We want a floor-standing six-axis robot arm for the firms that build spot-welding and handling lines for car plants. They bolt it into a line, put their own gun or gripper on it and run it from a cabinet that we'll do as a separate job (three-phase 200 V drives). It has to carry 120 kg, with the load's centre up to 250 mm in front of the flange and 150 mm off its axis, and reach 2,508 mm from the swivel axis to the wrist centre. Speeds: 110°/s on the three main axes, 140°/s on the first two wrist axes, 240°/s on the last. I want at least 270° of swivel and repeatability within ±0.5 mm. The tool face is ISO 9409-1-125-6-M10, and ISO 10218-1 applies.

It mustn't weigh more than 1,700 kg. The base has to fit on a 1 m square floor plate with M20 anchors, and people will move it with a fork truck whose forks are 120 mm wide. These shops are full of weld spatter and run round the clock at up to 45 °C. Greasing should be the only routine work. Customers hang their own hoses on the arm, so I don't want our leads looping about outside. A fitter must be able to swap the wrist without stripping the arm, and the arm must still know its position after weeks without power.

Plan for 1,000 a year at a build cost of about €25,000. We machine, grind, cut gears, weld, paint and assemble in house, and have regular suppliers for castings of every kind, forgings, sheet metal, mouldings, extrusions, heat treatment, plating and electronics.

# The design

**What 120 kg does at full stretch**

The load weighs 120 × 9.81 = 1,177 N. Its centre lies √(478² + 150²) = 501 mm from the wrist centre, as the flange is 228 mm ahead of that.

- Bend and roll: 1,177 × 0.501 = 590 N m.
- Last axis: 1,177 × 0.15 = 177 N m.
- Shoulder: the wrist centre is 2,508 − 255 = 2,253 mm ahead of it, so the load alone makes 1,177 × 2.754 = 3,242 N m.

The third figure decides the layout.

**Splitting the shoulder load**

| Question | Chosen | Alternative, and why it loses |
|---|---|---|
| Elbow drive | Second motor at the shoulder, with crank and link as a parallelogram | Motor at the elbow: before balancing, the load alone puts 3,242 N m on one shoulder drive rated at 3,100, and the arm carries another 68 kg of motor and reducer |
| Weight of the lower arm | Two spring balancers | Iron weight 0.5 m behind the shoulder: 3,740 / (9.81 × 0.5 × sin 70°) = 811 kg |
| Wrist motors | Behind the elbow, with shafts through the forearm | At the wrist: 30 kg × 9.81 × 1.239 m = 365 N m more, and leads across the wrist |
| Swivel motor | Beside the axis, on a hollow reducer | On the axis: it blocks the way of the leads |
| Links | Cored sand castings | Weldments: cutting, jigging and welding every box, 1,000 times a year |

With the crank held, the forearm keeps its angle to the floor as the lower arm leans. The lower-arm drive therefore sees the load at only 1,080 × sin 70° = 1,015 mm, or 1,195 N m. The crank's drive takes the other 2,047 N m.

The link lengths follow from the reach: 255 + 1,080 sin 70° + √(240² + 1,215²) = 2,508 mm. The price is that the parallelogram's corner must stay between 25° and 155°. At full lean the forearm therefore has to hang at least 5° below level.

**Springs that pull hardest when the arm leans most**

I estimate the upper arm at 197 kg. With the load it makes 317 × 9.81 × 1.015 = 3,156 N m at full lean, already over the rating. With the lower arm and link it is about 4,000.

Each balancer is anchored 215 mm above the shoulder and hooked 940 mm along the arm. It draws out by 165 mm. Its nested springs (21.3 and 7.8 N/mm) then pull 8.8 kN at a lever of 213 mm, so the pair gives about 3,740 N m. The rod runs in two PTFE-lined bushes, one at each end.

**Six axes from two motor types**

| Axis | Static need, N m | Ratio | Motor rpm at full speed | Drive, rated / peak N m |
|---|---|---|---|---|
| Swivel | none | 35.61 × 116/29 = 142 | 2,611 | 3,100 / 7,800 |
| Lower arm | under 1,500 after balancing (estimate) | 141 | 2,585 | 3,100 / 7,800 |
| Forearm | 2,047 | 141 | 2,585 | 3,100 / 7,800 |
| Roll | 590 | 36.75 × 80/28 = 105 | 2,450 | 780 / 1,900 |
| Bend | 590 | 80 × 67/41 = 131 | 3,050 | 780 / 1,900 |
| Flange | 177 | 81 | 3,240 | 410 / 1,000 |

The main motors run to 3,000 rpm and the wrist motors to 3,500. Crank, counterweight and wrist motors behind the pivots offset most of the forearm's own weight. Two motor types for six axes, and one reducer type for both shoulder drives, serve the cost aim.

All reducers are cycloidal units with their own main bearings. The swivel's spur gears come before its reducer, which divides their play: 0.30 / 174 / 35.61 × 2,736 = 0.13 mm at the flange. That lets me leave the hardened flanks unground and save a process. Each gear has 0.15 mm of backlash for distortion in the quench.

**An arm that passes its own crank**

Lower arm and crank share the shoulder axis, so the arm passes the crank on a plate to one side, 51 mm thick and padded to 67. I estimate 135 MPa there at peak torque, still to be tested. A ball bearing between the two hubs lets each steady the other.

At the sharpest corner the link carries 7,800 / (0.505 × sin 25°) = 36.5 kN. Arm, crank and link are therefore ductile iron. Beyond the elbow every kilogram loads both shoulder drives, so those castings are aluminium.

**Pieces, and what their processes ask**

| Pieces | Material | Process and its demands |
|---|---|---|
| Base; motor adapters, counterweight | Cast iron | Sand cast: 1.5° draft, 3 mm on machined faces |
| Turning head, lower arm, crank, link | Ductile iron | Sand cast round cores; the head's two reducer seats ground in one holding |
| Elbow housing, gear case, forearm, wrist body, bend housing, cheek cover | Aluminium A356 | Sand cast, milled or turned |
| Pivot pins; balancer feet | 42CrMo4; C45 | Forged, then turned |
| Spur gears | 16MnCr5 | Hobbed, case-hardened, bores ground |
| Shafts, flanges, balancer tubes | C45, 42CrMo4, S355 | Turned; sliding faces ground and chromed |
| Head and harness covers, panel | DC01 sheet | Laser-cut |
| Tube liner, spring guides | Acetal | Turned |
| Balancer springs | Spring steel | Coiled, ends ground, shot-peened |

Motors, reducers, mitre gears, bearings, seals, buffers, switches, plugs and clamps are bought.

**Leads and stops**

The leads rise through the swivel and are clamped below and above it, with about 480 mm between to twist in. Those of the wrist motors cross shoulder and elbow in two spring guards, which hang in loops inside the column and the lower arm. No wire crosses the wrist.

A switch opens 0.5° past a main axis' limit, and a polyurethane buffer is met at about 2°. With the forearm down, the parallelogram's buffer is the stop. A buffer hit at full speed must be renewed.

**Building and servicing it**

1. Join head and swivel reducer, and bolt them to the base. Draw in the harness, plugs first.
2. Lower arm and crank together between the uprights, then push in both reducers from outside.
3. Build the wrist on a bench and slide it onto the forearm's two splined shafts. Eight M10 screws, reached from the front, hold it.
4. Pin on the upper arm and link, then add counterweight and balancers.

Ten pairs of grease nipple and vent serve gears and pivots. All six motors have encoders that count turns without a battery: a pack would last 2,600 mAh / 0.3 mA = 361 days, and renewing it would be a second routine job.

**Check against the brief**

| Target | Verdict |
|---|---|
| 120 kg with offset | Met on static torque, by the axis table; strength to be tested |
| Reach 2,508 mm | Met, at a corner of 149° |
| Speeds | Met on motor speed |
| Swivel 270° | Met: 300° |
| ±0.5 mm | To be tested; swivel gears take 0.13 mm |
| 1,700 kg | Met: 1,500 kg |
| 1 m plate, M20 | Met: 842 × 864 mm, eight M20; the pull on the anchors in a hard stop is to be tested |
| Forks 120 mm | Met in width: pockets 132 × 93 mm. They carry only 195 mm to front and rear of the swivel axis, so a transport pose that can't tip is still to be fixed |
| Tool face | Met in threads, recess, pin and outside. The screws would fit on 148 mm, but the standard asks for 160. At full bend that rim stays 214 sin 50° − 80 cos 50° = 113 mm off the roll axis, and the wrist body reaches 75 |
| ISO 10218-1 | Open: the swivel's stops are fixed, and the standard asks that adjustable ones can be fitted. Seats for them aren't in the model yet and must be added to the base; the rest is to be tested |
| Leads | Met: loops are inside; short guarded stretches at the joints and fixed ends at the plugs are open |
| Wrist swap | Met: eight screws |
| Position kept | Met by layout: the encoders' turn counters need no supply |
| Spatter, 45 °C, round the clock | To be tested, once the reducers' life and the motors' heating have been calculated for a customer's work cycle |
| Only greasing | Not shown yet: the encoders have no battery to renew, but the life of the flexing leads and of the balancers' bushes and springs has to be worked out and tested. Whether the cabinet's drives can read the encoders has to be settled before the motors are ordered |
| €25,000 | Not costed, and the price of the battery-free encoders has to be settled; served by shared motors and reducers, castings and unground flanks |

The corner limit is a weak spot I accept. The one-sided plate at the shoulder and the gear play stay open until tested: if they fail, the plate must be thickened or the swivel gears' flanks ground. The inner wrist shaft is 16 mm thick and 1,364 long. Two needle bearings inside the next shaft should keep its whirling speed near 5,400 rpm, an estimate to be tested.

design.py (build123d, millimetres) builds the pieces and their assembly, and ends with product, the parts list, where each made piece names the folder of its shop programs. Its other words: bodies: what moves as one, the first standing still; joins: how the copies of a body hold; joints: a tree, each at 0 in the pose drawn; loops: pins that close a linkage; couples: gears, screws, belts and cables; springs: their two ends; cables: drawn only; order: each copy with the way it comes from, and how far; show: about six seconds of the product at work; stands: false if it is held, hung or bolted down; mounted: what a wall, door or bench holds; yearly: how many are made in a year; spec: the ratings, loads, sizes and flows of such a product; drives: what moves each axis; tools: tool points with their payload. Part 1 of 5:

FILE: design.py
"""Six-axis heavy-payload robot arm with a parallelogram elbow drive (120 kg, reach 2508 mm)."""

import math
from functools import cache
from typing import NamedTuple

from build123d import *


# ---------------------------------------------------------------- skeleton
OFFSET, HEIGHT = 255, 900  # shoulder axis: ahead of the swivel axis, above the floor
ARM_LENGTH, CRANK_LENGTH = 1080, 505  # sides of the parallelogram
RISE, REACH, HAND = 240, 1215, 228  # elbow to forearm axis, on to the wrist centre, on to the flange
SWIVEL, LEAN, TILT, ROLL, BOW = 30, 27, 5, -15, -55
S_RANGE, L_RANGE, U_RANGE, R_RANGE, B_RANGE, T_RANGE = 150, (-60, 70), (-30, 115), 350, 130, 350
CORNER = 25  # the parallelogram's sharpest corner, folded either way
SWITCHED, STOPPED = 0.5, 2  # beyond each of the main axes' limits a switch opens, and then a buffer is met
ANCHOR, HOOK, BALANCER_Y = 215, 940, 228  # balancer eyes above the shoulder and along the arm; their plane

BASE = Rot(0, 0, SWIVEL)
SHOULDER = Pos(-OFFSET, 0, HEIGHT)
ARM = SHOULDER * Rot(0, -LEAN, 0)
CRANK = SHOULDER * Rot(0, TILT, 0)
LINK = CRANK * Pos(CRANK_LENGTH, 0, 0) * Rot(0, -LEAN - TILT, 0)
ELBOW = ARM * Pos(0, 0, ARM_LENGTH) * Rot(0, LEAN + TILT, 0)
FORE = ELBOW * Pos(0, 0, RISE)
WRIST = FORE * Pos(-REACH, 0, 0) * Rot(ROLL, 0, 0)
BEND = WRIST * Rot(0, BOW, 0)

DRAFT = 1.5  # on all sand castings
STOCK = 3  # on their machined faces
SLIP, PRESS, TIGHT = 0.04, 0.06, 0.02  # off a spigot's diameter; on a pressed shaft's; in the seat of a bearing's ring
WIDE_SLIP = 0.05  # off the large spigots
FLOAT = 1  # behind a bearing whose shaft a reducer locates
PITCH = {3: 0.5, 4: 0.7, 5: 0.8, 6: 1, 8: 1.25, 10: 1.5, 12: 1.75, 16: 2}
CLEARANCE = {3: 3.4, 4: 4.5, 5: 5.5, 6: 6.6, 8: 9, 10: 11, 12: 13.5, 16: 17.5}
COUNTERBORE = {4: 8, 5: 10, 6: 11, 8: 15, 10: 18, 12: 20, 16: 26}
SCREW_HEAD = {3: (5.5, 2.5), 4: (7, 3), 5: (8.5, 4), 6: (10, 5), 8: (13, 6), 10: (16, 8), 12: (18, 10), 16: (24, 14)}  # ISO 4762: head, key
KEY = {5: (5, 3), 6: (6, 3.5), 8: (7, 4), 10: (8, 5)}  # DIN 6885 by width: height, depth in the shaft
TOOLING = 8  # holes by which a casting is screwed to its fixture
PIN = (10, 20)  # the dowels that clock every flange from the base to the tool
PIN_LAND, PIN_WAIST = 1.8, 8  # far from a large pilot they are diamond pins, which bear only round the axis
ZERO_D = 8  # at its zero each axis takes a pin (S, L, U, B) or a gauge (R, T) in two reamed holes

X, Y, Z = Vector(1, 0, 0), Vector(0, 1, 0), Vector(0, 0, 1)
SIDES = (-1, 1)  # near, far


# ---------------------------------------------------------------- shapes
def facing(way, x=0.0, y=0.0, z=0.0):
    """The plane through a point that looks along an axis."""
    return Plane((x, y, z), x_dir=Y if abs(way.X) > 0.5 else X, z_dir=way)


def flipped(plane):
    return Plane(plane.origin, x_dir=plane.x_dir, z_dir=-plane.z_dir)


def polar(r, angle):
    return r * math.cos(math.radians(angle)), r * math.sin(math.radians(angle))


def radial(x, y, z, r, angle):
    """The plane that looks outward from a circle about y; the angle counts from +x toward +z."""
    u, w = polar(1, angle)
    return Plane((x + r * u, y, z + r * w), x_dir=Y, z_dir=(u, 0, w))


def circle_of(d, count, first=None):
    """Evenly spaced spots; they straddle the x axis unless the first angle is given."""
    return [polar(d / 2, (180 / count if first is None else first) + 360 * k / count) for k in range(count)]


def corners(*spots):
    """Each spot in all four quadrants."""
    return [(i * x, j * y) for x, y in spots for i in SIDES for j in SIDES]


def rect(x0, x1, y0, y1, r):
    return [(x0 + r, y0 + r, r), (x1 - r, y0 + r, r), (x1 - r, y1 - r, r), (x0 + r, y1 - r, r)]


def square(half, r):
    return rect(-half, half, -half, half, r)


def grown(circles, by):
    return [(x, y, r + by) for x, y, r in circles]


def tangents(circles):
    """Start, end and heading of the straight from each circle (x, y, r) to the next, counter-clockwise; r < 0 is a hollow."""
    lines = []
    for (x0, y0, r0), (x1, y1, r1) in zip(circles, circles[1:] + circles[:1]):
        heading = math.atan2(y1 - y0, x1 - x0) + math.asin((r0 - r1) / math.hypot(x1 - x0, y1 - y0))
        out = Vector(math.sin(heading), -math.cos(heading))
        lines.append((Vector(x0, y0) + out * r0, Vector(x1, y1) + out * r1, heading))
    return lines


def contour(circles):
    """The face inside a belt laid round the circles."""
    if len(circles) == 1:
        x, y, r = circles[0]
        return Face(Wire.make_circle(r, Plane((x, y, 0))))
    lines, edges = tangents(circles), []
    for (x, y, r), (_, arrive, before), (leave, end, after) in zip(circles, lines[-1:] + lines, lines):
        middle = before + ((after - before) % math.tau if r > 0 else -((before - after) % math.tau)) / 2
        edges += [Edge.make_three_point_arc(arrive, (x + r * math.sin(middle), y - r * math.cos(middle)), leave), Edge.make_line(leave, end)]
    return Face(Wire(edges))


def prism(circles, z0, z1, plane=Plane.XY):
    return Solid.extrude(plane.offset(z0) * contour(circles), plane.z_dir * (z1 - z0))


def rod(d, z0, z1, plane=Plane.XY):
    return Solid.make_cylinder(d / 2, z1 - z0, plane.offset(z0))


def block(circles, z0, z1, edge=0, plane=Plane.XY):
    """A drafted extrusion, widest at z0, its far edge rounded."""
    solid = Solid.extrude_taper(contour(circles), Z * abs(z1 - z0), DRAFT)
    if edge:
        solid = solid.fillet(edge, solid.faces().sort_by(Axis.Z)[-1].edges())
    return plane.offset(z0) * (solid if z1 > z0 else solid.mirror(Plane.XY))


def slab(circles, y0, y1, edge=0):
    """The same from an outline in x and z, drawn along y."""
    return block(circles, -y0, -y1, edge, Plane.XZ)


def both(circles, half, edge=0):
    """A slab to each side of the parting plane y = 0."""
    return slab(circles, 0, half, edge).fuse(slab(circles, 0, -half, edge))


def across(circles, y0, y1):
    """The same without draft, as a core leaves it."""
    return prism(circles, -y1, -y0, Plane.XZ)


def flank(circles, k, share, y):
    """The plane on a slab's drafted side, on the straight that leaves circle k."""
    start, end, heading = tangents(circles)[k]
    out, at, lean = Vector(math.sin(heading), 0, -math.cos(heading)), start + (end - start) * share, math.tan(math.radians(DRAFT))
    return Plane(Vector(at.X, y, at.Y) - out * abs(y) * lean, x_dir=out.cross(Y), z_dir=out + Y * (math.copysign(lean, y) if y else 0))


def wall(way, distance, side, z, foot):
    """The plane on the drafted wall of a block that stands on z = foot; its y points up."""
    lean, along = math.tan(math.radians(DRAFT)), Z.cross(way)
    return Plane(way * (distance - (z - foot) * lean) + along * side + Z * z, x_dir=along, z_dir=way + Z * lean)


def revolved(points, plane=Plane.XY):
    """A solid from its half section (r, z)."""
    points = [p for p, q in zip(points, points[1:] + points[:1]) if math.dist(p, q) > 1e-6]
    return plane * Solid.revolve(Face(Wire.make_polygon([(r, 0, z) for r, z in points])), 360, Axis.Z)


class Round(NamedTuple):
    """A turned shape: from z = start, steps (diameter, up to z) outside and inside; every outer corner has a lead-in."""

    start: float
    outside: list
    inside: list = ()
    edge: float = 0.5

    def line(self, steps, way):
        points, z0 = [], self.start
        for k, (d, z1) in enumerate(steps):
            drops = [way * (d - steps[j][0]) / 2 if 0 <= j < len(steps) else self.edge for j in (k - 1, k + 1)]
            c0, c1 = (min(max(drop, 0), self.edge) if d else 0 for drop in drops)
            points += [(d / 2 - way * c0, z0), (d / 2, z0 + c0), (d / 2, z1 - c1), (d / 2 - way * c1, z1)]
            z0 = z1
        return points

    @property
    def end(self):
        return self.outside[-1][1]

    def section(self):
        return self.line(self.outside, 1) + self.line(self.inside or [(0, self.end)], -1)[::-1]

    def solid(self, plane=Plane.XY):
        return revolved(self.section(), plane)


# ---------------------------------------------------------------- machined features: each lies under its plane
class Bore(NamedTuple):
    """A round seat or, with no depth, a face; metal is cleared from `over` above the plane, and `island` is left as a spigot."""

    name: str
    plane: Plane
    d: float
    depth: float = 0
    over: float = 6
    lead: float = 0
    island: float = 0

    def solids(self):
        r, inner = self.d / 2, self.island / 2
        mouth = [(r, -self.lead), (r + self.lead, 0), (r + self.lead, 0.01), (r, 0.01)] if self.lead else []
        if self.island and self.lead:
            return [revolved([(inner, -self.depth), (r, -self.depth), (r, self.over), (inner - self.lead, self.over), (inner - self.lead, 0), (inner, -self.lead)], self.plane)]
        return [revolved([(inner, -self.depth), (r, -self.depth), *mouth, (r, self.over), (inner, self.over)], self.plane)]


class Pocket(NamedTuple):
    """A face or recess inside a contour."""

    name: str
    plane: Plane
    circles: list
    depth: float = 0
    over: float = 6

    def solids(self):
        return [prism(self.circles, -self.depth, self.over, self.plane)]


class Holes(NamedTuple):
    """Drilled holes, of full size to `depth`; tapped at that size to `thread`; kind: drill, flat (bottomed) or ream."""

    name: str
    plane: Plane
    spots: list
    d: float
    depth: float
    over: float = 0
    thread: float = 0
    kind: str = "drill"
    fine: float = 0

    @property
    def pitch(self):
        return self.fine or PITCH[self.d]

    @property
    def drill(self):
        return round(self.d - self.pitch + 0.01, 1) if self.thread else round(self.d - 0.2, 1) if self.kind == "ream" else self.d

    @property
    def sized(self):
        """How deep the tap or the reamer goes."""
        return self.depth - 0.5 if self.kind == "ream" else self.thread

    def solids(self):
        r, top = self.drill / 2, self.over + 0.5
        point = 0 if self.kind == "flat" else r / math.tan(math.radians(59))
        step = [(r, -self.sized), (self.d / 2, -self.sized)] if self.sized else []
        hole = revolved([(0, -self.depth - point), (r, -self.depth), *step, (self.d / 2, top), (0, top)])
        return [self.plane * Pos(x, y) * hole for x, y in self.spots]

    def threads(self):
        ends = [[tuple(self.plane.from_local_coords((x, y, z))) for z in (0, -self.thread)] for x, y in self.spots]
        return [{"male": False, "d": self.d, "pitch": self.pitch, "from": a, "to": b} for a, b in ends]


def tapped(name, plane, spots, m, thread, fine=0):
    return Holes(name, plane, spots, m, thread + math.ceil(2 * (fine or PITCH[m])), thread=thread, fine=fine)


class Screws(NamedTuple):
    """A set of cap screws. Its plane lies on the tapped piece and looks toward the heads, `grip` away."""

    m: int
    length: int
    grip: float
    spots: list

    def taps(self, name, plane, through=0):
        return tapped(name, plane, self.spots, self.m, math.ceil(max(self.length - self.grip, through) + 2 * PITCH[self.m]))

    def holes(self, name, plane, sunk=0, thick=None):
        seat = plane.offset(self.grip)
        seats = [Holes(name + " seats", seat, self.spots, COUNTERBORE[self.m], 0, sunk, kind="flat")] if sunk else []
        return [*seats, Holes(name, seat, self.spots, CLEARANCE[self.m], (thick or self.grip) + 1)]

    def placed(self, *places):
        return [place * Pos(x, y, self.grip) * make_cap_screw(self.m, self.length) for place in places for x, y in self.spots]

    @property
    def bought(self):
        return f"ISO4762 M{self.m}x{self.length}"


class Pins(NamedTuple):
    """The dowels of a flange. Their plane lies on the piece that they are pressed into and looks toward its mate."""

    spots: list
    diamond: bool = False

    def seats(self, plane):
        return Holes("dowel seats", plane, self.spots, PIN[0] - TIGHT, PIN[1] / 2 + 1, kind="ream")

    def holes(self, plane):
        return Holes("dowel holes", flipped(plane), [(x, -y) for x, y in self.spots], PIN[0] + WIDE_SLIP, PIN[1] / 2 + 2, kind="ream")

    def placed(self, *places):
        pin = make_diamond_pin() if self.diamond else make_dowel(PIN)
        return [place * Pos(x, y, -PIN[1] / 2) * Rot(0, 0, math.degrees(math.atan2(y, x))) * pin for place in places for x, y in self.spots]


class Keyway(NamedTuple):
    """A parallel key on the +x side of a shaft along z."""

    shaft: float
    width: int
    length: float
    z: float

    @property
    def floor(self):
        return self.shaft / 2 - KEY[self.width][1]

    @property
    def top(self):
        return self.floor + KEY[self.width][0]

    def key(self):
        end = (self.length - self.width) / 2
        return prism([(0, -end, self.width / 2), (0, end, self.width / 2)], self.floor, self.top, facing(X, z=self.z))

    def solids(self):
        return [self.key()]

    def slot(self, z0, z1):
        """The keyway in the hub."""
        return Solid.make_box(self.top + 0.3, self.width, z1 - z0, Plane((0, -self.width / 2, z0)))

    @property
    def place(self):
        return Pos(self.floor, 0, self.z)


class Groove(NamedTuple):
    """For a flat snap ring in a bore or on a shaft. Its plane lies on the bearing that the ring holds, and looks away from it."""

    plane: Plane
    seat: float
    d: float
    thick: float
    width: float
    name: str = "snap ring's groove"

    @property
    def inside(self):
        return self.d > self.seat

    @property
    def length(self):
        return self.thick + 0.1

    def solids(self):
        return [self.plane * self.band(self.length)]

    def from_behind(self):
        return self._replace(plane=flipped(self.plane.offset(self.length)))

    def band(self, length):
        r0, r1 = self.d / 2, self.d / 2 + (-self.width if self.inside else self.width)
        return revolved([(r0, 0), (r1, 0), (r1, length), (r0, length)])


def cutters(features):
    return [solid for feature in features for solid in feature.solids()]


def less(body, tools):
    for tool in tools:
        body = body.cut(tool)
    return body


# ---------------------------------------------------------------- gears
PRESSURE, BACKLASH, SPLINE_LEAD, RUN_OUT = 20, 0.15, 1.5, 7.5


def half_tooth(module, teeth, r, pressure=PRESSURE, backlash=BACKLASH):
    """Half the angle that an involute tooth takes at radius r."""
    angle = math.radians(pressure)
    roll = math.acos(min(1, module * teeth / 2 * math.cos(angle) / r))
    return (math.pi / 2 - backlash / module) / teeth + math.tan(angle) - angle - math.tan(roll) + roll


class Spur(NamedTuple):
    """Involute teeth from z0 to z1, one of them on +x."""

    module: float
    teeth: int
    z0: float
    z1: float
    pressure: float = PRESSURE
    backlash: float = BACKLASH

    @property
    def tip(self):
        return self.module * (self.teeth + 2)

    def flanks(self, root, top, steps):
        """Points on each flank between two radii, counter-clockwise."""
        radii = [root + (top - root) * k / steps for k in range(steps + 1)]
        halves = [(r, math.degrees(half_tooth(self.module, self.teeth, r, self.pressure, self.backlash))) for r in radii]
        return [[polar(r, 360 * k / self.teeth + way * half) for r, half in halves[::-way]] for k in range(self.teeth) for way in SIDES]

    @property
    def neck(self):
        return self.module * (self.teeth - 2.5) - 0.1

    def end_cuts(self, way):
        """On a shaft's end that looks along `way`: the teeth's lead-in, and the neck in which the hob runs out."""
        end = facing(Z * way, z=self.z1 if way > 0 else self.z0)
        return [Bore("splined end", end, self.tip + 50, self.z1 - self.z0, 0.5, SPLINE_LEAD, self.tip + 0.2),
                Groove(end.offset(self.z0 - self.z1 - RUN_OUT), self.tip, self.neck, RUN_OUT - 0.1, 3, "hob's run-out")]

    def solids(self):
        """The ring that the hob takes away."""
        root, top, edges = self.module * (self.teeth / 2 - 1.25), self.tip / 2 + 0.3, []
        flanks = [[Vector(p) for p in points] for points in self.flanks(root, top, 4)]
        for points, following in zip(flanks, flanks[1:] + flanks[:1]):
            edges += [Edge.make_spline(points), Edge.make_line(points[-1], following[0])]
        return [Solid.extrude(Pos(0, 0, self.z0) * Face(Wire.make_circle(top + 1), [Wire(edges)]), Z * (self.z1 - self.z0))]


class Spline(NamedTuple):
    """An involute spline with a module and count of DIN 5480; the hub is centred on the shaft's tips."""

    module: float
    teeth: int

    def shaft(self, z0, z1):
        return Spur(self.module, self.teeth, z0, z1, 25, SLIP)  # 25 degrees and full depth

    @property
    def minor(self):
        return self.module * (self.teeth - 1.6)

    @property
    def major(self):
        return self.shaft(0, 0).tip + TIGHT

    @property
    def outline(self):
        """Of the hub's bore."""
        return [p for points in self.shaft(0, 0)._replace(backlash=0).flanks(self.minor / 2 - 0.05, self.major / 2, 3) for p in points]

    def hub(self, z0, z1):
        return Solid.extrude(Face(Wire.make_polygon([(x, y, z0) for x, y in self.outline])), Z * (z1 - z0))

    def mouth(self, z, end):
        """The lead-in of a hub's teeth at z, and the plain bore from there out to its end."""
        r, inner = (self.major + TIGHT) / 2, z - math.copysign(1.5 * self.module, end - z)
        return revolved([(0, inner), (self.minor / 2 - 0.2, inner), (r, z), (r, end), (0, end)])


def contact(gear, other):
    """The angle in a gear's own frame at which it meets another, on a parallel or a crossing axis."""
    toward = (gear.inverse() * other * Pos(0, 0, 1)).position
    return math.degrees(math.atan2(toward.Y, toward.X))


def sense(gear, other):
    """1 if both turn the same way about their own z, else -1."""
    a, b = (Plane(p * Rot(0, 0, contact(p, q))).y_dir for p, q in ((gear, other), (other, gear)))
    return 1 if a.dot(b) > 0 else -1


def meshed(gear, teeth, other, other_teeth):
    """The other gear's place, turned so that its gaps take this gear's teeth."""
    return other * Rot(0, 0, contact(other, gear) - (contact(gear, other) * teeth * sense(gear, other) + 180) / other_teeth)


# ---------------------------------------------------------------- bought units
class Plug(NamedTuple):
    """z = 0 is the motor's side; an angled one lets its lead out along +x."""

    d: float
    socket: float
    end: float
    outlet: float

    @property
    def mouth(self):
        return facing(X, PLUG_REACH, 0, SOCKET_LENGTH + 1 + self.outlet / 2)


class Buffer(NamedTuple):
    d: float
    height: float
    m: int
    stud: float


class Motor(NamedTuple):
    """z = 0 is the flange's face, the shaft points to -z, the two sockets to -y."""

    flange: float
    corner: float
    spigot: float
    body: float
    cap: float
    ends: tuple  # of flange, stator, brake and encoder
    rotor: float
    collar: tuple  # diameter, length
    key: Keyway
    shaft: float
    end_screw: Screws
    screws: Screws
    plugs: tuple  # power, encoder


MAIN_PLUG, WRIST_PLUG, ENCODER_PLUG = Plug(42, 34, 40, 21), Plug(26, 20, 31, 17), Plug(21, 15, 28, 13)  # none fits another's socket
MAIN_MOTOR = Motor(220, 60, 200, 200, 110, (18, 112, 150, 205), 124, (42, 8), Keyway(32, 10, 40, -33), 58, Screws(10, 25, 4.5, [(0, 0)]), Screws(12, 35, 18, circle_of(235, 4)), (MAIN_PLUG, ENCODER_PLUG))
WRIST_MOTOR = Motor(130, 14, 110, 122, 90, (14, 180, 225, 282), 68, (30, 7), Keyway(22, 6, 32, -29), 50, Screws(8, 20, 3.5, [(0, 0)]), Screws(8, 25, 14, circle_of(145, 4)), (WRIST_PLUG, ENCODER_PLUG))
SPIGOT_LENGTH, SOCKETS, SOCKET_LENGTH, PLUG_REACH = 4, (48, 84), 12, 27


class Reducer(NamedTuple):
    """A two-stage cycloidal unit. z = 0 is the carrier's output face; the input comes from +z, but on the B axis from -z."""

    ratio: float
    case: Round
    carrier: Round
    input: Round
    case_screws: Screws
    carrier_screws: Screws
    pin_angle: float = 0
    diamond: bool = False

    @property
    def faces(self):
        """Front and back of the case's flange."""
        return self.case.outside[0][1], self.case.outside[1][1]

    @property
    def pin(self):
        """The dowel between two of the carrier's screws."""
        return Pins([polar(math.hypot(*self.carrier_screws.spots[0]), self.pin_angle)], self.diamond)


S_REDUCER = Reducer(35.61, Round(10, [(380, 55), (440, 87), (380, 105)], [(330.1, 30), (350.1, 85), (330.1, 105)]),
                    Round(0, [(330, 30.05), (350, 84.95), (330, 103)], [(111.1, 50), (125.1, 90), (111.1, 103)]),
                    Round(40, [(111, 50.05), (125, 89.95), (111, 106), (150, 118), (100 - SLIP, 165), (95 + TIGHT, 178)], [(82, 178)]),
                    Screws(16, 60, 32, circle_of(410, 10)), Screws(16, 60, 30, circle_of(250, 12)), diamond=True)
MAIN_REDUCER = Reducer(141, Round(12, [(284, 65), (325, 95), (284, 125)], [(245.1, 30), (262.1, 105), (245.1, 125)]),
                       Round(0, [(245, 30.05), (262, 104.95), (245, 123)], [(110, 6), (50.1, 20), (64.1, 45), (50.1, 123)]),
                       Round(10, [(50, 20.05), (64, 44.95), (50, 136.5)], [(0, 85), (32, 136.5)]),
                       Screws(12, 90, 67, circle_of(304, 12)), Screws(16, 110, 85, circle_of(190, 12)), diamond=True)
R_REDUCER = Reducer(36.75, Round(3, [(199, 7), (250, 27), (199, 72)], [(170.1, 15), (182.1, 60), (170.1, 72)]),
                    Round(0, [(170, 15.05), (182, 59.95), (170, 70)], [(110, 5), (60.1, 30), (72.1, 55), (60.1, 70)]),
                    Round(20, [(60, 30.05), (72, 54.95), (60, 73), (90, 85)], [(42, 80), (50, 85)]),
                    Screws(10, 75, 53, circle_of(233, 12)), Screws(10, 70, 55, circle_of(136, 8)))
B_REDUCER = Reducer(80, Round(4, [(160, 44), (190, 64), (160, 74)], [(140.1, 15), (149.1, 62), (140.1, 74)]),
                    Round(-5, [(82, 0), (140, 15.05), (149, 61.95), (140, 72)], [(68 - TIGHT, 12), (60, 13), (44.1, 30), (54.1, 55), (44.1, 72)]),
                    Round(-12, [(35.06, 12), (44, 30.05), (54, 54.95), (44, 70)]),
                    Screws(8, 65, 48, circle_of(176, 12)), Screws(10, 70, 52, corners(polar(58, 45), polar(58, 75))))
T_REDUCER = Reducer(81, Round(3, [(134, 31), (159, 51), (124, 65)], [(122.1, 12), (127.1, 28), (110.1, 65)]),
                    Round(0, [(122, 12.05), (127, 27.95), (110, 63)], [(50, 5), (30.1, 18), (38.1, 38), (30.1, 50), (38, 51), (42 - TIGHT / 2, 63)]),
                    Round(8, [(30, 18.05), (38, 37.95), (30, 45), (20, 50), (15, 74.4)]),
                    Screws(6, 35, 20, corners(*circle_of(146, 16, 0)[1:4])), Screws(10, 35, 18, circle_of(102, 6, 15)), 15)

# bearings and seals: bore, outside, width
SHOULDER_BEARING, EYE_BEARING, ROLL_BEARING, SLEEVE_BEARING = (80, 125, 22), (30, 47, 22), (100, 140, 20), (55, 90, 18)
SHAFT_BEARING, WRIST_BEARING, CROSS_BEARING, IDLER_BEARING = (35, 62, 14), (45, 68, 12), (15, 32, 9), (12, 32, 10)
CENTRE_BEARING, MITRE_BEARING, MIDDLE_BEARING, END_BEARING = (95, 120, 13), (25, 42, 9), (35, 55, 10), (15, 24, 5)
TUBE_SEAL, ROLL_SEAL, SHAFT_SEAL, NEEDLES, END_CAP = (75, 95, 10), (100, 140, 12), (36, 50, 7), (16, 22, 16), (80, 10)
CASE_SEAL, CHEEK_SEAL, WIPER, ROD_BUSH, PISTON_BUSH = (35, 50, 7), (48, 68, 7), (55, 63, 7), (55, 60, 30), (40, 44, 30)
SEAL_PRESS, EYE_RING_INSET = 0.25, 2  # on a seal's rubber jacket; of an eye bearing's narrower outer ring
BUFFER, REAR_BUFFER, S_BUFFER = Buffer(50, 30, 10, 16), Buffer(63, 50, 10, 20), Buffer(80, 63, 12, 25)
SWITCH_M, SWITCH_LENGTH, SWITCH_OUT, SWITCH_GAP, SWITCH_RANGE = 12, 45, 14, 4, 8  # what a switch senses passes across its face; its thread sets the gap, and so the point on a notch's slope at which it opens
SWITCH_NUT, EARTH_NUT = (SWITCH_M, 18, 6), (6, 10, 5.2)  # thread, across flats, height
NIPPLE_M, NIPPLE_THREAD, VENT_LENGTH = 10, 7, 8
BUSH_M, BUSH_PITCH, BUSH_THREAD, BUSH_HEAD = 18, 1.5, 10, (24, 6)  # a reducing bush takes the nipple of the swivel's long grease way: across flats, height

# ---------------------------------------------------------------- base; its front is -x
FOOT, FOOT_TOP = square(350, 110), 32
DRUM_R, DRUM_TOP, WELL_R = 266, 255, 242
NOSE, NOSE_TOP = rect(-484, -150, -178, 178, 20), 157
STOP_HALF, STOP_TOP, STOP_CORNER, STOP_R, STOP_Z = 106, 252, 20, 310, 212
DOG_HALF, S_SWITCHED, S_STOPPED = 28, S_RANGE + SWITCHED, S_RANGE + STOPPED  # where the dog covers a switch, and where it meets a buffer
STOP_FLANK = DOG_HALF + S_BUFFER.height + STOP_CORNER - (STOP_Z + STOCK) * math.tan(math.radians(DRAFT))
STOP_CORNERS = [Vector(r, STOP_FLANK).rotate(Axis.Z, S_STOPPED) for r in (381, 225)]  # under the table the block's flanks are square to the dog's path
STOP = [(-440, STOP_CORNER - STOP_HALF, STOP_CORNER), *((p.X, side * p.Y, STOP_CORNER) for side in SIDES for p in STOP_CORNERS[::-side]), (-440, STOP_HALF - STOP_CORNER, STOP_CORNER)]
FORKS, FORKS_TOP = rect(-198, 198, -432, 432, 16), 145
FORK_POCKET = (280, 412, 34, 127)  # from and to along y, floor, roof
REAR = 328
REAR_BOX, REAR_TOP = rect(150, REAR, -152, 152, 14), 178
BASE_WALL, DECK_UNDER, DECK = 18, 148, 178
BASE_ROOMS = [([(0, 0, WELL_R)], DECK_UNDER - 2), (rect(-462, -150, -156, 156, 12), NOSE_TOP - BASE_WALL), (rect(-436, -374, -78, 78, 12), STOP_TOP - BASE_WALL),
              ([(-341, -19, 15), (-298, 0, 11), (-341, 19, 15)], STOP_TOP - BASE_WALL), (rect(-176, 176, -262, 262, 12), FORK_POCKET[3]), (rect(150, REAR - BASE_WALL, -132, 132, 12), DECK_UNDER + 10)]  # outline, roof
ANCHORS, ANCHOR_D = corners((305, 228), (238, 305)), 22  # floor face: eight M20 anchor bolts
LOCATORS, LOCATOR_D = [(side * 250, -250) for side in SIDES], 16  # for two pins in the floor plate
BASE_TOOLING = corners((298, 298))
PANEL = wall(X, REAR, 0, 103, -STOCK)
PANEL_SIZE, PANEL_THICK, PANEL_WINDOW = (268, 128), 4, rect(-115, 115, -48, 48, 10)
PANEL_SCREWS = Screws(6, 16, PANEL_THICK, [*corners((125, 30)), (0, -56), (0, 56)])
INLETS, INLET_LENGTHS, INLET_WIDTH, INLET_DEPTH = ((-45, 26), (-33, -26)), (112, 85), 35, 24  # cut-outs for rectangular connectors of size 24 B (power) and 16 B (signal)
INLET_SCREWS = [Screws(4, 8, 4, corners((length / 2 + 9, 16))) for length in INLET_LENGTHS]
EARTH_AT, EARTH_STUD, LUG_REACH, LUG_BARREL = (-103, -39), 12, 20, 5.6  # the harness's earth
EARTH_SEAT, EARTH_SCREWS = facing(Z, 300, -182, FOOT_TOP), Screws(8, 12, 1.6, [(0, 0)])  # for the plant's earth
S_BUFFERS = [wall(Vector(*polar(1, side * (S_STOPPED - 90))), -DOG_HALF - S_BUFFER.height, side * STOP_R, STOP_Z, STOP_Z) for side in SIDES]
CABLE_TUBE = Round(DECK_UNDER - 2, [(72 + PRESS, DECK), (TUBE_SEAL[0], 384)], [(64, 384)], 1)
LINER = Round(CABLE_TUBE.start - 6, [(63.4, CABLE_TUBE.end - 30), (64 + PRESS, CABLE_TUBE.end), (74, CABLE_TUBE.end + 6)], [(59, CABLE_TUBE.end + 3), (63, CABLE_TUBE.end + 6)], 1)  # keeps the leads off the tube
LEAD = {"Main": 14, "Wrist": 10, "signal": 7, "switch": 5, "earth": 5}
LANES = [(kind, [polar(r, first + 120 * j) for j in range(3)]) for kind, r, first in (("Main", 9, 0), ("signal", 24, -20), ("Wrist", 17, 60), ("signal", 24, 20), ("switch", 25.5, 60))]  # of the leads through the swivel
BUNDLE_AXIS, BUNDLE_HALF, BUNDLE_LENGTH = 56, 37, 30  # a clamp under the deck and one in the turret hold them, with 480 between to twist in
BASE_CLAMP, TURRET_CLAMP = Pos(157, 0, 62) * Rot(0, -90, 0), Pos(0, 0, 445)
BUNDLE_SEAT, BUNDLE_SCREWS = facing(-X, BUNDLE_AXIS), Screws(8, 110, BUNDLE_AXIS + BUNDLE_HALF, [(side * 41, 0) for side in SIDES])
BASE_CLAMP_SEAT, BASE_CLAMP_PAD = Plane(BASE_CLAMP * BUNDLE_SEAT.location), rect(-53, 53, -15, 15, 10)
S_INLET_Z, S_INLET_R = 163, 47  # grease comes in under the reducer and leaves through the table
S_ZERO, L_ZERO, U_ZERO, R_ZERO, B_ZERO, T_ZERO = -345, (-40, 180), (205, -6), -843, 44, (-128, 45)

# ---------------------------------------------------------------- turning head
S_SEAT = DECK + S_REDUCER.faces[1]
RIM_R, RIM_UNDER, RIM_TOP, TABLE_R, TABLE_TOP = 355, 268, 312, 325, 382
TABLE = rect(-400, 400, 200, TABLE_TOP, 20)
GEAR_ROOF, S_MOTOR_Z, S_MOTOR_ANGLE = 343, 372, -52.5
S_WHEEL_TEETH, S_PINION_TEETH = Spur(3, 116, 0, 29.7), Spur(3, 29, -78, -44)
S_CENTRES = S_WHEEL_TEETH.module * (S_WHEEL_TEETH.teeth + S_PINION_TEETH.teeth) / 2
S_MOTOR = Plane((*polar(S_CENTRES, S_MOTOR_ANGLE), S_MOTOR_Z), x_dir=(*polar(1, S_MOTOR_ANGLE), 0), z_dir=Z)
S_CASE = Plane((0, 0, S_SEAT), x_dir=S_MOTOR.x_dir, z_dir=-Z)
S_WHEEL_SCREWS = Screws(8, 25, 16, circle_of(125, 6))
HEAD_WALL, COLUMN_HALF, UPRIGHT_IN, UPRIGHT_OUT = 16, 255, 143, 187
COLUMN = [(-305, 375, 30), (-42, 375, 30), (-42, 765, 30), (-75, 765, 30), (-170, 750, -30), (-305, 690, 30)]
COLUMN_ROOM = [(-303, TABLE_TOP + 10, 10), (-44, TABLE_TOP + 10, 10), (-44, 763, 10), (-73, 763, 10), (-170, 750, -52), (-303, 688, 10)]
COLUMN_PLAN = [(-215, -225, 30), (60, -225, 30), (60, 225, 30), (-215, 225, 30), (-330, 72, 30), (-330, -72, 30)]
COLUMN_STEP = rect(-250, -180, 300, 900, 12)  # the side walls stand out ahead of the slanted ones
UPRIGHT = [(-290, 640, 30), (-48, 640, 30), (-38, 928, 22), (-OFFSET, HEIGHT, 174), (-454, 905, 32), (-468, 758, 20), (-440, 698, -30)]
LEDGE_ROOM = [(-315, 660, 12), (-290, 800, 12), (-460, 800, 12), (-460, 764, 12), (-424, 716, -24)]
TROUGH = [(-OFFSET, HEIGHT, 186), (120, 610, 40), (120, 1200, 40), (-560, 1200, 40), (-560, 892, 40), (-450, 767, -40)]
ANCHOR_LUG = [(-305, 1040, 20), (-205, 1040, 20), (-OFFSET, HEIGHT + ANCHOR, 40)]
STOP_PADS, STOP_PAD_HALF = [rect(x - OFFSET, x + 56 - OFFSET, HEIGHT - low, HEIGHT + 12, 10) for x, low in ((-230, 84), (180, 100))], UPRIGHT_OUT + 6
TURRET, TURRET_HALF = [(-40, 370, 20), (38, 370, 20), (38, 495, 20), (-3, 620, 20), (-40, 620, 20)], 72  # leads the harness over the swivel axis; its slope takes the crank's buffer
TURRET_ROOM = [(-68, TABLE_TOP + 12, 12), (32, TABLE_TOP + 12, 12), (32, 488, 12), (-7, 608, 12), (-68, 608, 12)]
MAIN_SEAT, HUB_FACE, ANCHOR_FACE, ANCHOR_CORE = 190, 125, 195, 19
FLOOR = flipped(flank(TROUGH, 0, 0, 0))  # under the shoulder; its x runs down to the rear
GUARD_D, GUARD_BEND, HARNESS_Y = 32, 98, -36  # the wrist's leads run in spring guards, beside the crank's hub
HARNESS_D, HARNESS_WAY = 84, Plane(FLOOR.location * Pos(14, HARNESS_Y))  # the first slides through a bush in the floor
GROMMET_LIP, GROMMET_SQUEEZE, HARNESS_BORE = (4, 3), 0.3, 72  # every grommet has a lip on each side of its wall: greatest width, thickness
CLAMP_SIZE, CLAMP_AXIS = (70, 30, 64), 35  # three clamps hold them, each on the back of a cover
LID_SIZE, LID_THICK, LID_WINDOW, FLOOR_LID = 110, 3, square(39, 14), Plane(FLOOR.location * Pos(200, 0))
LID_SCREWS, CLAMP_SCREWS = Screws(6, 12, LID_THICK, corners((46, 46))), Screws(6, 12, LID_THICK, [(side * 26, 0) for side in SIDES])
TURRET_LID = Plane(TURRET_CLAMP * flipped(BUNDLE_SEAT).location)
HATCH, HATCH_WINDOW = facing(Y, -128, COLUMN_HALF, 505), rect(-62, 62, -80, 80, 20)
HATCH_SIZE, HATCH_THICK = (164, 200), 2
HATCH_SCREWS = Screws(6, 12, HATCH_THICK, corners((71, 89)))
LEAD_HOLE, LEAD_SPOTS = 64, [(-18, 0), (18, 0)]  # the plugs of a main motor pass, then a split grommet closes round its two leads
LEAD_EXITS = [flank(COLUMN, 1, 0.16, -200), *(Plane((-172, side * COLUMN_HALF, 646), x_dir=X, z_dir=Y * side) for side in SIDES)]
SWITCH_HOLE, SWITCH_EXITS = 22, [(240, side * 100) for side in SIDES]  # in the floor
LEDGE = flipped(flank(TROUGH, 4, 0.87, 0))  # top of the front bridge, parallel to the lower arm at full lean
L_BUFFERS = [Plane(LEDGE.location * Pos(0, y, 0)) for y in (-38, 14, 66)]
HEEL_ANGLE, HEEL_R, HEEL_Y = 50, 225, -105  # leaning back, a heel on the arm's hub meets a buffer inside the near upright
REAR_STOP = Plane(SHOULDER * Rot(0, STOPPED - L_RANGE[0] - HEEL_ANGLE, 0) * Pos(HEEL_R, HEEL_Y, -REAR_BUFFER.height))
HUB_RIMS, NOTCH_R, NOTCH_DEPTH = (165, 118), 16, 9  # of lower arm and crank, where the switches look at them
SWITCH_ANGLE, SWITCH_EAR = -55, (10, 24)  # those of L and U stand in ears on the uprights, open to the rear
HEAD_SWITCHES = [flipped(radial(-OFFSET, y, HEIGHT, rim + SWITCH_GAP + SWITCH_OUT, SWITCH_ANGLE)) for (_, y), rim in zip(SWITCH_EXITS, HUB_RIMS)]
HEAD_TOOLING = [polar(340, angle) for angle in (30, 100, 260, 330)]
DOG_SUNK, DOG_THICK, DOG_FOOT, DOG_LENGTH = 20, 70, (170, 32), 104  # its foot lies in a milled pocket, which takes the blow
DOG = facing(-Z, 304, 0, RIM_UNDER + DOG_SUNK)
DOG_SCREWS = Screws(16, 45, 15, [(0, side * 59) for side in SIDES])
S_SWITCHES = [Plane(Rot(0, 0, side * S_SWITCHED) * Pos(284, side * DOG_HALF, DOG.origin.Z - DOG_LENGTH - SWITCH_GAP - SWITCH_OUT)) for side in SIDES]  # on the base's nose, under the dog's path
RING_Z, RING_WIDTH, RING_THICK, RING_ARC, RING_AT = 327, 24, 4, 140, (98, 262)
RING_SCREWS, RING_SCREW_ANGLES = Screws(6, 16, RING_THICK, [(0, 0)]), (-62, 0, 62)
ADAPTER_D, ADAPTER_HEIGHT, ADAPTER_POCKET = 335, 50, 30
GREASE_PORTS = [(-33, -126), (0, 126)]  # every gear room and pivot has a nipple and a vent plug; here the nipple is low, beside the motor's plug, and the vent on top

# ---------------------------------------------------------------- pivots of the parallelogram
class Pivot(NamedTuple):
    """A flanged pin through a fork, with two tapered roller bearings in the eye between its ears."""

    bearing: tuple
    seal: tuple
    inner: float  # from the middle to the bearings
    eye: float  # to the eye's faces
    ear: float  # to the ears' outer faces
    flange: tuple  # diameter, height
    nut: tuple  # pitch, outside, height
    screws: Screws

    @property
    def outer(self):
        return self.inner + self.bearing[2]


ELBOW_PIVOT = Pivot((60, 95, 23), (75, 95, 10), 37, 72, 122, (136, 18), (2, 80, 11), Screws(8, 25, 9, circle_of(110, 6)))
LINK_PIVOT = Pivot((40, 68, 19), (52, 68, 7), 3, 30, 70, (100, 15), (1.5, 58, 9), Screws(6, 20, 8, circle_of(82, 4)))

# ---------------------------------------------------------------- lower arm, crank, link
ARM_ROWS = [(130, -116, 85, 112), (250, -116, 84, 112), (430, -116, 80, 120), (650, -114, 73, 120), (865, -110, 60, 107), (885, -107, 61, 119), (1000, -93, 64, 119), (ARM_LENGTH, -76, 76, 119)]  # z, front, back, half width
ARM_WALL, ARM_STOP_WALL, ARM_CORNER, ARM_EAR_R, ARM_SLOT, ARM_SLOT_DEPTH = 15, 20, 28, 80, 76, 185
ARM_THROAT = [(750, -97, 52, 99, 18), (860, -87, 8, 74, 30), (910, -78, 66, 70, 30)]  # z, front, back, half width, corner: under the fork the hollow draws in, so that the walls thicken into the ears
ARM_SLOT_FILLET = 25  # at the ears' roots
ARM_HUB, ARM_HUB_IN = [(0, 0, HUB_RIMS[0]), (40, 300, 36), (-72, 300, 36)], 80
ROOT_IN, ROOT_OUT, ROOT_FILLET = 72, 123, 18  # the hub's plate carries the arm past the crank, and tapers off inside the box
ROOT_PAD, ROOT_PAD_IN = [(-122, 5, 30), (-50, 10, 20), (-8, 85, 20), (40, 225, 20), (-92, 225, 20)], 56  # thickens it where the crank doesn't pass
ARM_BAY = [(0, 0, 150), (200, 40, 40), (200, 160, 40)]
HEEL, HEEL_OUT = [(*tuple(Vector(r, rise).rotate(Axis.Z, HEEL_ANGLE))[:2], 8) for r, rise in ((165, 7.3), (242, 7.3), (236, 45), (165, 60))], 127
SADDLE, SADDLE_ANGLES = [(71, -ROOT_IN - 2), (84, -ROOT_IN - 2), (84, -16), (110, -14), (110, -6), (71, -6)], (150, 222)  # keeps the harness off the crank
HAUNCH_R = 76  # the front and back walls end in beads, which sweep down into the plate
ARM_LIDS = [facing(-X, -113.5, 0, 320), facing(-X, -109, 26, 770)]
CORNER_LUG, CORNER_SWITCH = 26, flipped(radial(0, 88, 0, HUB_RIMS[1] + SWITCH_GAP + SWITCH_OUT, 90))  # looks at the crank's hub from the lower arm
ARM_STOPS = [Plane(Pos(x, 0, z) * Rot(0, 90 - side * CORNER, 0)) for side, (x, z) in zip(SIDES, ((62, 238), (34, 841)))]  # ramps in the back wall: the lower takes the crank's buffer, the upper carries one for the elbow's tail
WALL_ENDS = [(Pos(-103, 0, 128) * Rot(0, 90, 0), 16, ROOT_PAD_IN), (ARM_STOPS[0].location * Pos(33, 0, -ARM_STOP_WALL / 2), 12, ROOT_IN)]  # place, whose x runs on beyond the end; bead; face below
ARM_TOOLING = [(-100, -105), (100, -105), (-62, 985), (42, 985)]
CRANK_HUB_R, CRANK_NECK_R, CRANK_EYE_R, CRANK_HALF, FORK_SLOT = 120, 64, 58, 67, 34
CRANK_OUTLINE = [(70, -42, 48), (410, -120, -30), (505, -135, 22), (565, -135, 35), (715, -55, 25), (765, 112, 25), (605, 80, 28), (545, 85, -22), (CRANK_LENGTH, 0, CRANK_EYE_R), (400, 46, -40)]
CRANK_SLOT = [(365, -30, 25), (525, -72, 25), (860, 75, 20), (860, 200, 20), (365, 200, 25)]
CRANK_RECESSES = [rect(x, 320, -68, -16, 14) for x in (70, 140)]  # near, far
SEAM = 17  # the near ear ends behind the link's eye; a gap sets it off from the counterweight, which is the fork's near cheek from there on
CRANK_STEP = [(572, -200, 5), (860, -200, 5), (860, 200, 5), (490, 200, 5), (490, 66, 5), (CRANK_LENGTH, 0, -CRANK_EYE_R)]
CRANK_BUFFERS = [flank(CRANK_OUTLINE, 1, 0.5, -30), flank(CRANK_OUTLINE, 9, 0.52, 30)]
CRANK_TOOLING = [[(170, -42), (290, -42)], [(630, 60), (735, 75)]]  # in the web, in the far ear
WEIGHT_R, WEIGHT_EDGE, WEIGHT_CHEEK_OUT = 794, 10, 73  # its back is an arc about the shoulder
WEIGHT = [(604, 58, 22), (763, -184, 16), (0, 0, WEIGHT_R), (758, 112, 28), (682, 25, 100)]
WEIGHT_CHEEK = [(592, -146, 12), (715, -55, 25), (756, 110, 25), (610, 70, 40), (CRANK_LENGTH, 0, -CRANK_EYE_R - SEAM)]
CROWN, CROWN_R = (770, -228, -110), 600  # the highest point of its domed face
SCOOP, SCOOP_ANGLE = rect(-200, 200, -800, -480, 65), 2 * STOPPED - U_RANGE[0]  # behind the tip, which passes beside the table until the buffer has stopped the crank
WEIGHT_PAD = [(583, -160, 11), (760, -80, 11), (760, 15, 11), (583, -65, 11)]
WEIGHT_SCREWS, WEIGHT_PINS = Screws(16, 100, 77, [(604, 122), (652, 68), (715, 55)]), Pins([(600, 86), (684, 82)])  # from the far side, through the fork's floor
WEIGHT_BOSS, WEIGHT_BOSS_D, LIFTING_M = facing(-Y, 718, -230, -58), 40, 16  # takes an eye bolt
WEIGHT_CORE = [([(722, z, 13), (724, 62, 13), (662, 42, 13)], *ends) for z, ends in ((-60, (-166, -88)), (0, (-100, 0)))]  # its middle is cored out, with a mouth in the joint face
LINK_OUTLINE = [(0, 0, 50), (-200, 560, 297), (25, 935, 72), (0, ARM_LENGTH, 50), (-82, 950, -80), (-208, 560, -200)]
LINK_HALF, LINK_EYE_R, LINK_TOOLING = 25, 53, [(12, 110), (62, 560), (30, 985)]

# ---------------------------------------------------------------- balancers: z from the lower eye
SPAN = (ARM * Pos(0, 0, HOOK)).position - Vector(-OFFSET, 0, HEIGHT + ANCHOR)
BALANCERS = [Pos(-OFFSET, side * BALANCER_Y, HEIGHT + ANCHOR) * Rot(0, math.degrees(math.atan2(SPAN.X, SPAN.Z)), 0) for side in SIDES]
DRAWN_OUT = SPAN.length - (HOOK - ANCHOR)
EYE_STEM, EYE_THICK = 62, 25
EYE = [(0, 0, 36), (42, 42, -20), (16, EYE_STEM - 6, 6), (-16, EYE_STEM - 6, 6), (-42, 42, -20)]
EYE_SCREWS = Screws(16, 60, 40, [(0, 0)])
BARREL_D, BARREL_BORE, BARREL_FROM, BARREL_TO, ROD_D, ROD_BORE, GUIDE_D = 165, 153, 128, 662, ROD_BUSH[0], 42, PISTON_BUSH[0]
BARREL_SEAT, SPRING_SEAT = 155, 654  # top and foot are centred in turned seats, so that the rod's two bushes lie in line
WELD_SHRINK = 0.3  # the foot's seat is bored over size by what the ring's weld draws it in
BARREL, BARREL_SPIGOT = Round(BARREL_FROM, [(BARREL_D, BARREL_TO)], [(BARREL_SEAT + WELD_SHRINK, BARREL_FROM + 6), (BARREL_BORE, SPRING_SEAT - 1), (BARREL_SEAT, BARREL_TO)]), BARREL_SEAT - 2 * WIDE_SLIP
BALANCER_FOOT = Round(EYE_STEM, [(194, BARREL_FROM), (BARREL_SPIGOT, 133)], [(17.5, EYE_STEM + EYE_SCREWS.grip), (27, 108), (GUIDE_D, 133)], 1)
FOOT_STEM, FOOT_BACK, FOOT_FILLET, FORGING_STOCK, FORGING_DRAFT = 56, 110, 8, 2, 6  # the foot is forged, and its stem and back stay so
BARREL_RING = Round(BARREL_FROM, [(194, 142)], [(BARREL_D + 0.4, 142)], 1)
BARREL_SCREWS = Screws(6, 30, 14, circle_of(181, 8))
BARREL_TOP = Round(SPRING_SEAT, [(BARREL_SPIGOT, BARREL_TO), (BARREL_D, 678)], [(70, 678)], 1)
WIPER_AT = 642  # the rod stays in it with the arm upright
GUIDE_RING = Round(608, [(75, SPRING_SEAT), (70 + PRESS, 680)], [(ROD_D + 2, WIPER_AT - ROD_BUSH[2] - 1), (ROD_BUSH[1], WIPER_AT), (WIPER[1], 680)])
ROD_PLAY = 0.07  # ground off rod and guide tube, which are f7 for their ISO 3547 bushes once chromed
GUIDE_TUBE = Round(108, [(GUIDE_D + PRESS, 135), (GUIDE_D - ROD_PLAY, 420)], [(32, 420)])
ROD_FROM, ROD_TO = 140, 655  # with the arm upright
PISTON = Round(ROD_FROM, [(149, 160), (80, 166)], [(52, 166)], 1)
PISTON_ROD = Round(ROD_FROM, [(52, 162), (49, 166), (ROD_D - ROD_PLAY, ROD_TO)], [(PISTON_BUSH[1], 172), (ROD_BORE, 630), (44, ROD_TO)])
ROD_END = Round(HOOK - ANCHOR - EYE_STEM - EYE_SCREWS.grip, [(40, 632), (44, 651), (41, ROD_TO), (ROD_D - 1, HOOK - ANCHOR - EYE_STEM)], [(17.5, HOOK - ANCHOR - EYE_STEM)])
ROD_THREADS = ((52, 2, ROD_FROM, 162), (44, 1.5, 632, 651))  # piston, rod end: size, pitch, from, to
SPRINGS = ((16, 146, 14), (11, 106, 22))  # wire, outside, active coils; wound in opposite hands
SPRING_GUIDE = Round(SPRING_SEAT - 295, [(82, SPRING_SEAT - 3), (100, SPRING_SEAT)], [(76, SPRING_SEAT)], 1)  # keeps the inner spring from buckling
SPRING_TOPS = (SPRING_SEAT, SPRING_GUIDE.outside[0][1])
SPRING_FREE, SPRING_FITTED = 630, [top - PISTON.outside[0][1] - DRAWN_OUT for top in SPRING_TOPS]
STUD_M, STUD_PITCH, STUD_THREAD = 27, 2, 36
LOWER_STUD, UPPER_STUD = (ANCHOR_FACE, 54), (ELBOW_PIVOT.ear, 68)  # seat, collar
STUD_CAP = Round(0, [(36, 4), (60, 14)], [(11, 5), (18, 14)], 1)
STUD_SCREWS = Screws(10, 25, 5, [(0, 0)])

# ---------------------------------------------------------------- upper arm: x along the forearm, from the elbow
FRONT, BACK, MOTOR_X, T_MOTOR_X, MOTOR_Y = -125, 60, 135, 210, 135
BARREL_R, CASE_R, TAIL_HALF = 130, 131, 69
WAIST = [(BARREL_R, -12), (134, -7), (134, 8), (110, 33), (110, 41), (CASE_R, 44)]  # radius, x: behind its bead the barrel draws in, to a round flange for the gear case

TAIL = [(0, 0, 72), (105, -62, -30), (425, -72, -40), (CRANK_LENGTH, 0, 58), (405, 50, 42), (82, 119, -27), (30, 180, 25), (-95, 150, 25)]
TAIL_ROOM, TAIL_WALL = [(40, 10, 14), (354, -4, 14), (354, 62, 14), (56, 92, -26), (10, 150, 14), (-85, 150, 14), (-50, 56, 14)], 20
TAIL_HOLE, TAIL_ENTRY, TAIL_EXIT = 50, facing(-Z, 125, 0, -38), facing(Z, 195, 0, 92)  # just wide enough for the wrist motors' plugs
TAIL_SCREWS = Screws(6, 25, 10, [(0, side * 42) for side in SIDES])  # hold the clamp in which the spring guard ends
TAIL_FLANGE = [circle for x, y in TAIL_SCREWS.spots for circle in ((x, y, 11), (0, 0, 32))]
EXIT_LANES = ((-8, -14), (10, -14), (-8, 14), (10, 14), (-14, 0), (17, -3))  # R, B, T: power and signal
TAIL_STEP, TAIL_STEP_DEPTH = [(415, -60, 10), (600, -70, 10), (600, 100, 10), (503, 100, 10)], 5
TAIL_SLOT = rect(385, 620, -120, 160, 25)
SIDE_PAD, SIDE_PAD_HALF = rect(-114, -24, RISE - 72, RISE + 76, 12), 136
TOP_BOSSES = [rect(x0, x1, RISE + 104, RISE + 144, 6) for x0, x1 in ((-12, 22), (45, BACK + STOCK))]
SPINE = rect(0, 54, RISE + 104, RISE + CASE_R + 2, 4)  # over the waist, from one boss to the other
CASE_WING = [(112, -105, -20), (182, -60, 24), (182, 60, 24), (112, 105, -20), (0, 0, CASE_R)]
CASE_OUTLINE = [(-side * y, -side * z, r) for side in SIDES for y, z, r in CASE_WING]  # a narrow plate that carries the three motors
CASE_FRONT, CASE_PARTING, CASE_BACK, CASE_EDGE = 65, 78, 132, 11
CASE_MOUTH, CASE_ROOF, BULKHEAD = 212, 112, 40
PINION_ROOMS = ((43, 71), (59, 87))  # radius, floor
CASE_CIRCLE = 234
CASE_SCREWS = Screws(8, 80, 64, corners(*(polar(CASE_CIRCLE / 2, angle) for angle in (45, 70))))
CASE_DOWELS, DOWEL = circle_of(CASE_CIRCLE, 2), (8, 24)
HOUSING_TOOLING = [(-45, 92), (340, 0), (340, 60)]
BULKHEAD_WEB, BULKHEAD_TOOLING = (14, 30), circle_of(156, 4)  # through these holes the R reducer and the gear case share their grease
R_CARRIER = FRONT - R_REDUCER.faces[1]
R_WHEEL_TEETH, R_PINION_TEETH = Spur(2.5, 80, 74, 89), Spur(2.5, 28, -62, -45)
B_WHEEL_TEETH, B_PINION_TEETH = Spur(2.5, 67, 92, 107), Spur(2.5, 41, -44, -27)
SLEEVE_NUT_AT = 62
SLEEVE = Round(R_CARRIER + 81, [(50 - SLIP, R_CARRIER + 85), (90, -57), (63, 22), (55, 59), (47.5, SLEEVE_NUT_AT), (50, 74)], [(40, 74)])
SLEEVE_SCREWS, SLEEVE_KEY, SLEEVE_NUT = Screws(6, 20, 10, circle_of(76, 6)), Keyway(55, 8, 16, 49.5), (50, 1.5, 70, 11)
FOREARM_D, FOREARM_END, FOREARM_RING_D, FOREARM_RING = 158, -883, 275, -190
FOREARM_BOSSES = (-796, -702)
ROLL_FROM, ROLL_TO, ROLL_BORE, ROLL_PILOT = -885, -170, 63, 65
ROLL_SHAFT = Round(ROLL_FROM, [(ROLL_BEARING[0] - TIGHT, -846), (99, ROLL_TO)], [(ROLL_PILOT, ROLL_FROM + 8), (ROLL_BORE, ROLL_TO - 8), (ROLL_PILOT, ROLL_TO)])
ROLL_PINS = Pins(circle_of(82, 12)[:6:5])
ROLL_SCREWS = Screws(10, 30, 11, [spot for spot in circle_of(82, 12) if spot not in ROLL_PINS.spots])
ROLL_FLANGE = Round(-5, [(ROLL_PILOT - SLIP, 0), (158, 18), (110 - WIDE_SLIP, 22)], [(42, 14), (SHAFT_SEAL[1], 22)])
WRIST_FLANGE = Round(-5, [(ROLL_PILOT - SLIP, 0), (155, 20), (112 - WIDE_SLIP, 24)], [(MIDDLE_BEARING[1] - TIGHT, 5), (49, 24)])
WRIST_SCREWS, WRIST_PIN = Screws(10, 90, 72, corners((62, 20), (20, 62))), Pins([polar(66, 45)])  # from the front, their heads in slots of the neck
MITRE_SEAT, MITRE_BACK, MITRE_HUB, T_NOSE = 16.3, 49, 70, 4  # from the point where the mitre gears meet: to the small ones' faces, the B shaft, the end of its gear and the T shaft
B_SPLINE, T_SPLINE = Spline(0.5, 68), Spline(0.6, 23)
MIDDLE_AT = ROLL_FROM - WRIST_FLANGE.inside[0][1]
B_WHEEL_AT, SHAFT_BEARING_END, END_BEARING_AT, SHAFTS_END = 76, CASE_ROOF + SHAFT_BEARING[2], 124, (137, 153)
# The B and T shafts are located at the rear, each between two snap rings. Their splines slide in the mitre gears: as the wrist goes on, that of T enters 22 before that of B.
# Too long for the lathe, they have milled grooves and shallow, ground steps
B_SHAFT = Round(MITRE_BACK - REACH, [(35 - TIGHT, MIDDLE_AT + MIDDLE_BEARING[2] + FLOAT), (SHAFT_SEAL[0], ROLL_TO), (SHAFT_SEAL[0] - SLIP, B_WHEEL_AT - 5), (35 + TIGHT / 2, SHAFT_BEARING_END + 2), (CASE_SEAL[0] - SLIP, SHAFTS_END[0])],
                [(20, SHAFTS_END[0])], 0.3)
T_SHAFT = Round(T_NOSE - REACH, [(15 - TIGHT, MITRE_BACK + RUN_OUT + 2 - REACH), (NEEDLES[0], END_BEARING_AT - 4), (15 + TIGHT / 2, END_BEARING_AT + END_BEARING[2] + 2), (15 - TIGHT, SHAFTS_END[1])], edge=0.2)
MITRE_KEY, WHEEL_KEY = Keyway(35, 6, 18, 54), Keyway(35, 6, 32, 94)
B_TEETH = B_SPLINE.shaft(B_SHAFT.start, MITRE_HUB + 2 - REACH)
T_TEETH = [T_SPLINE.shaft(T_SHAFT.start, MITRE_BACK - REACH), T_SPLINE.shaft(B_SHAFT.end + 3, T_SHAFT.end)]
B_GROOVES = [Groove(plane, 35, 33.7, 1.5, 2.3) for plane in (Plane.XY.offset(SHAFT_BEARING_END), facing(-Z, z=B_WHEEL_AT))]
END_GROOVE = Groove(Plane.XY.offset(END_BEARING_AT + END_BEARING[2]), 24, 25, 1, 1.75)
T_GROOVES = [Groove(plane, 15, 14.2, 1.2, 1.75) for plane in (END_GROOVE.plane, facing(-Z, z=END_BEARING_AT))]
SHOULDER_BOSS = (78, CASE_ROOF - 3.5)  # in front of the shaft bearing: diameter, face
SEAL_COVER = Round(SHAFT_BEARING_END + 0.1, [(SHAFT_BEARING[1] - SLIP, 130), (90, 137.5)], [(54, 128), (CASE_SEAL[1], 135.5), (40, 137.5)])  # shuts that bearing in, and the grease off the T motor
SEAL_COVER_SCREWS = Screws(5, 16, SEAL_COVER.end - SEAL_COVER.outside[0][1], circle_of(76, 4))
NEEDLES_DEEP = 300  # two needle bearings inside the B shaft keep the T shaft from whirling
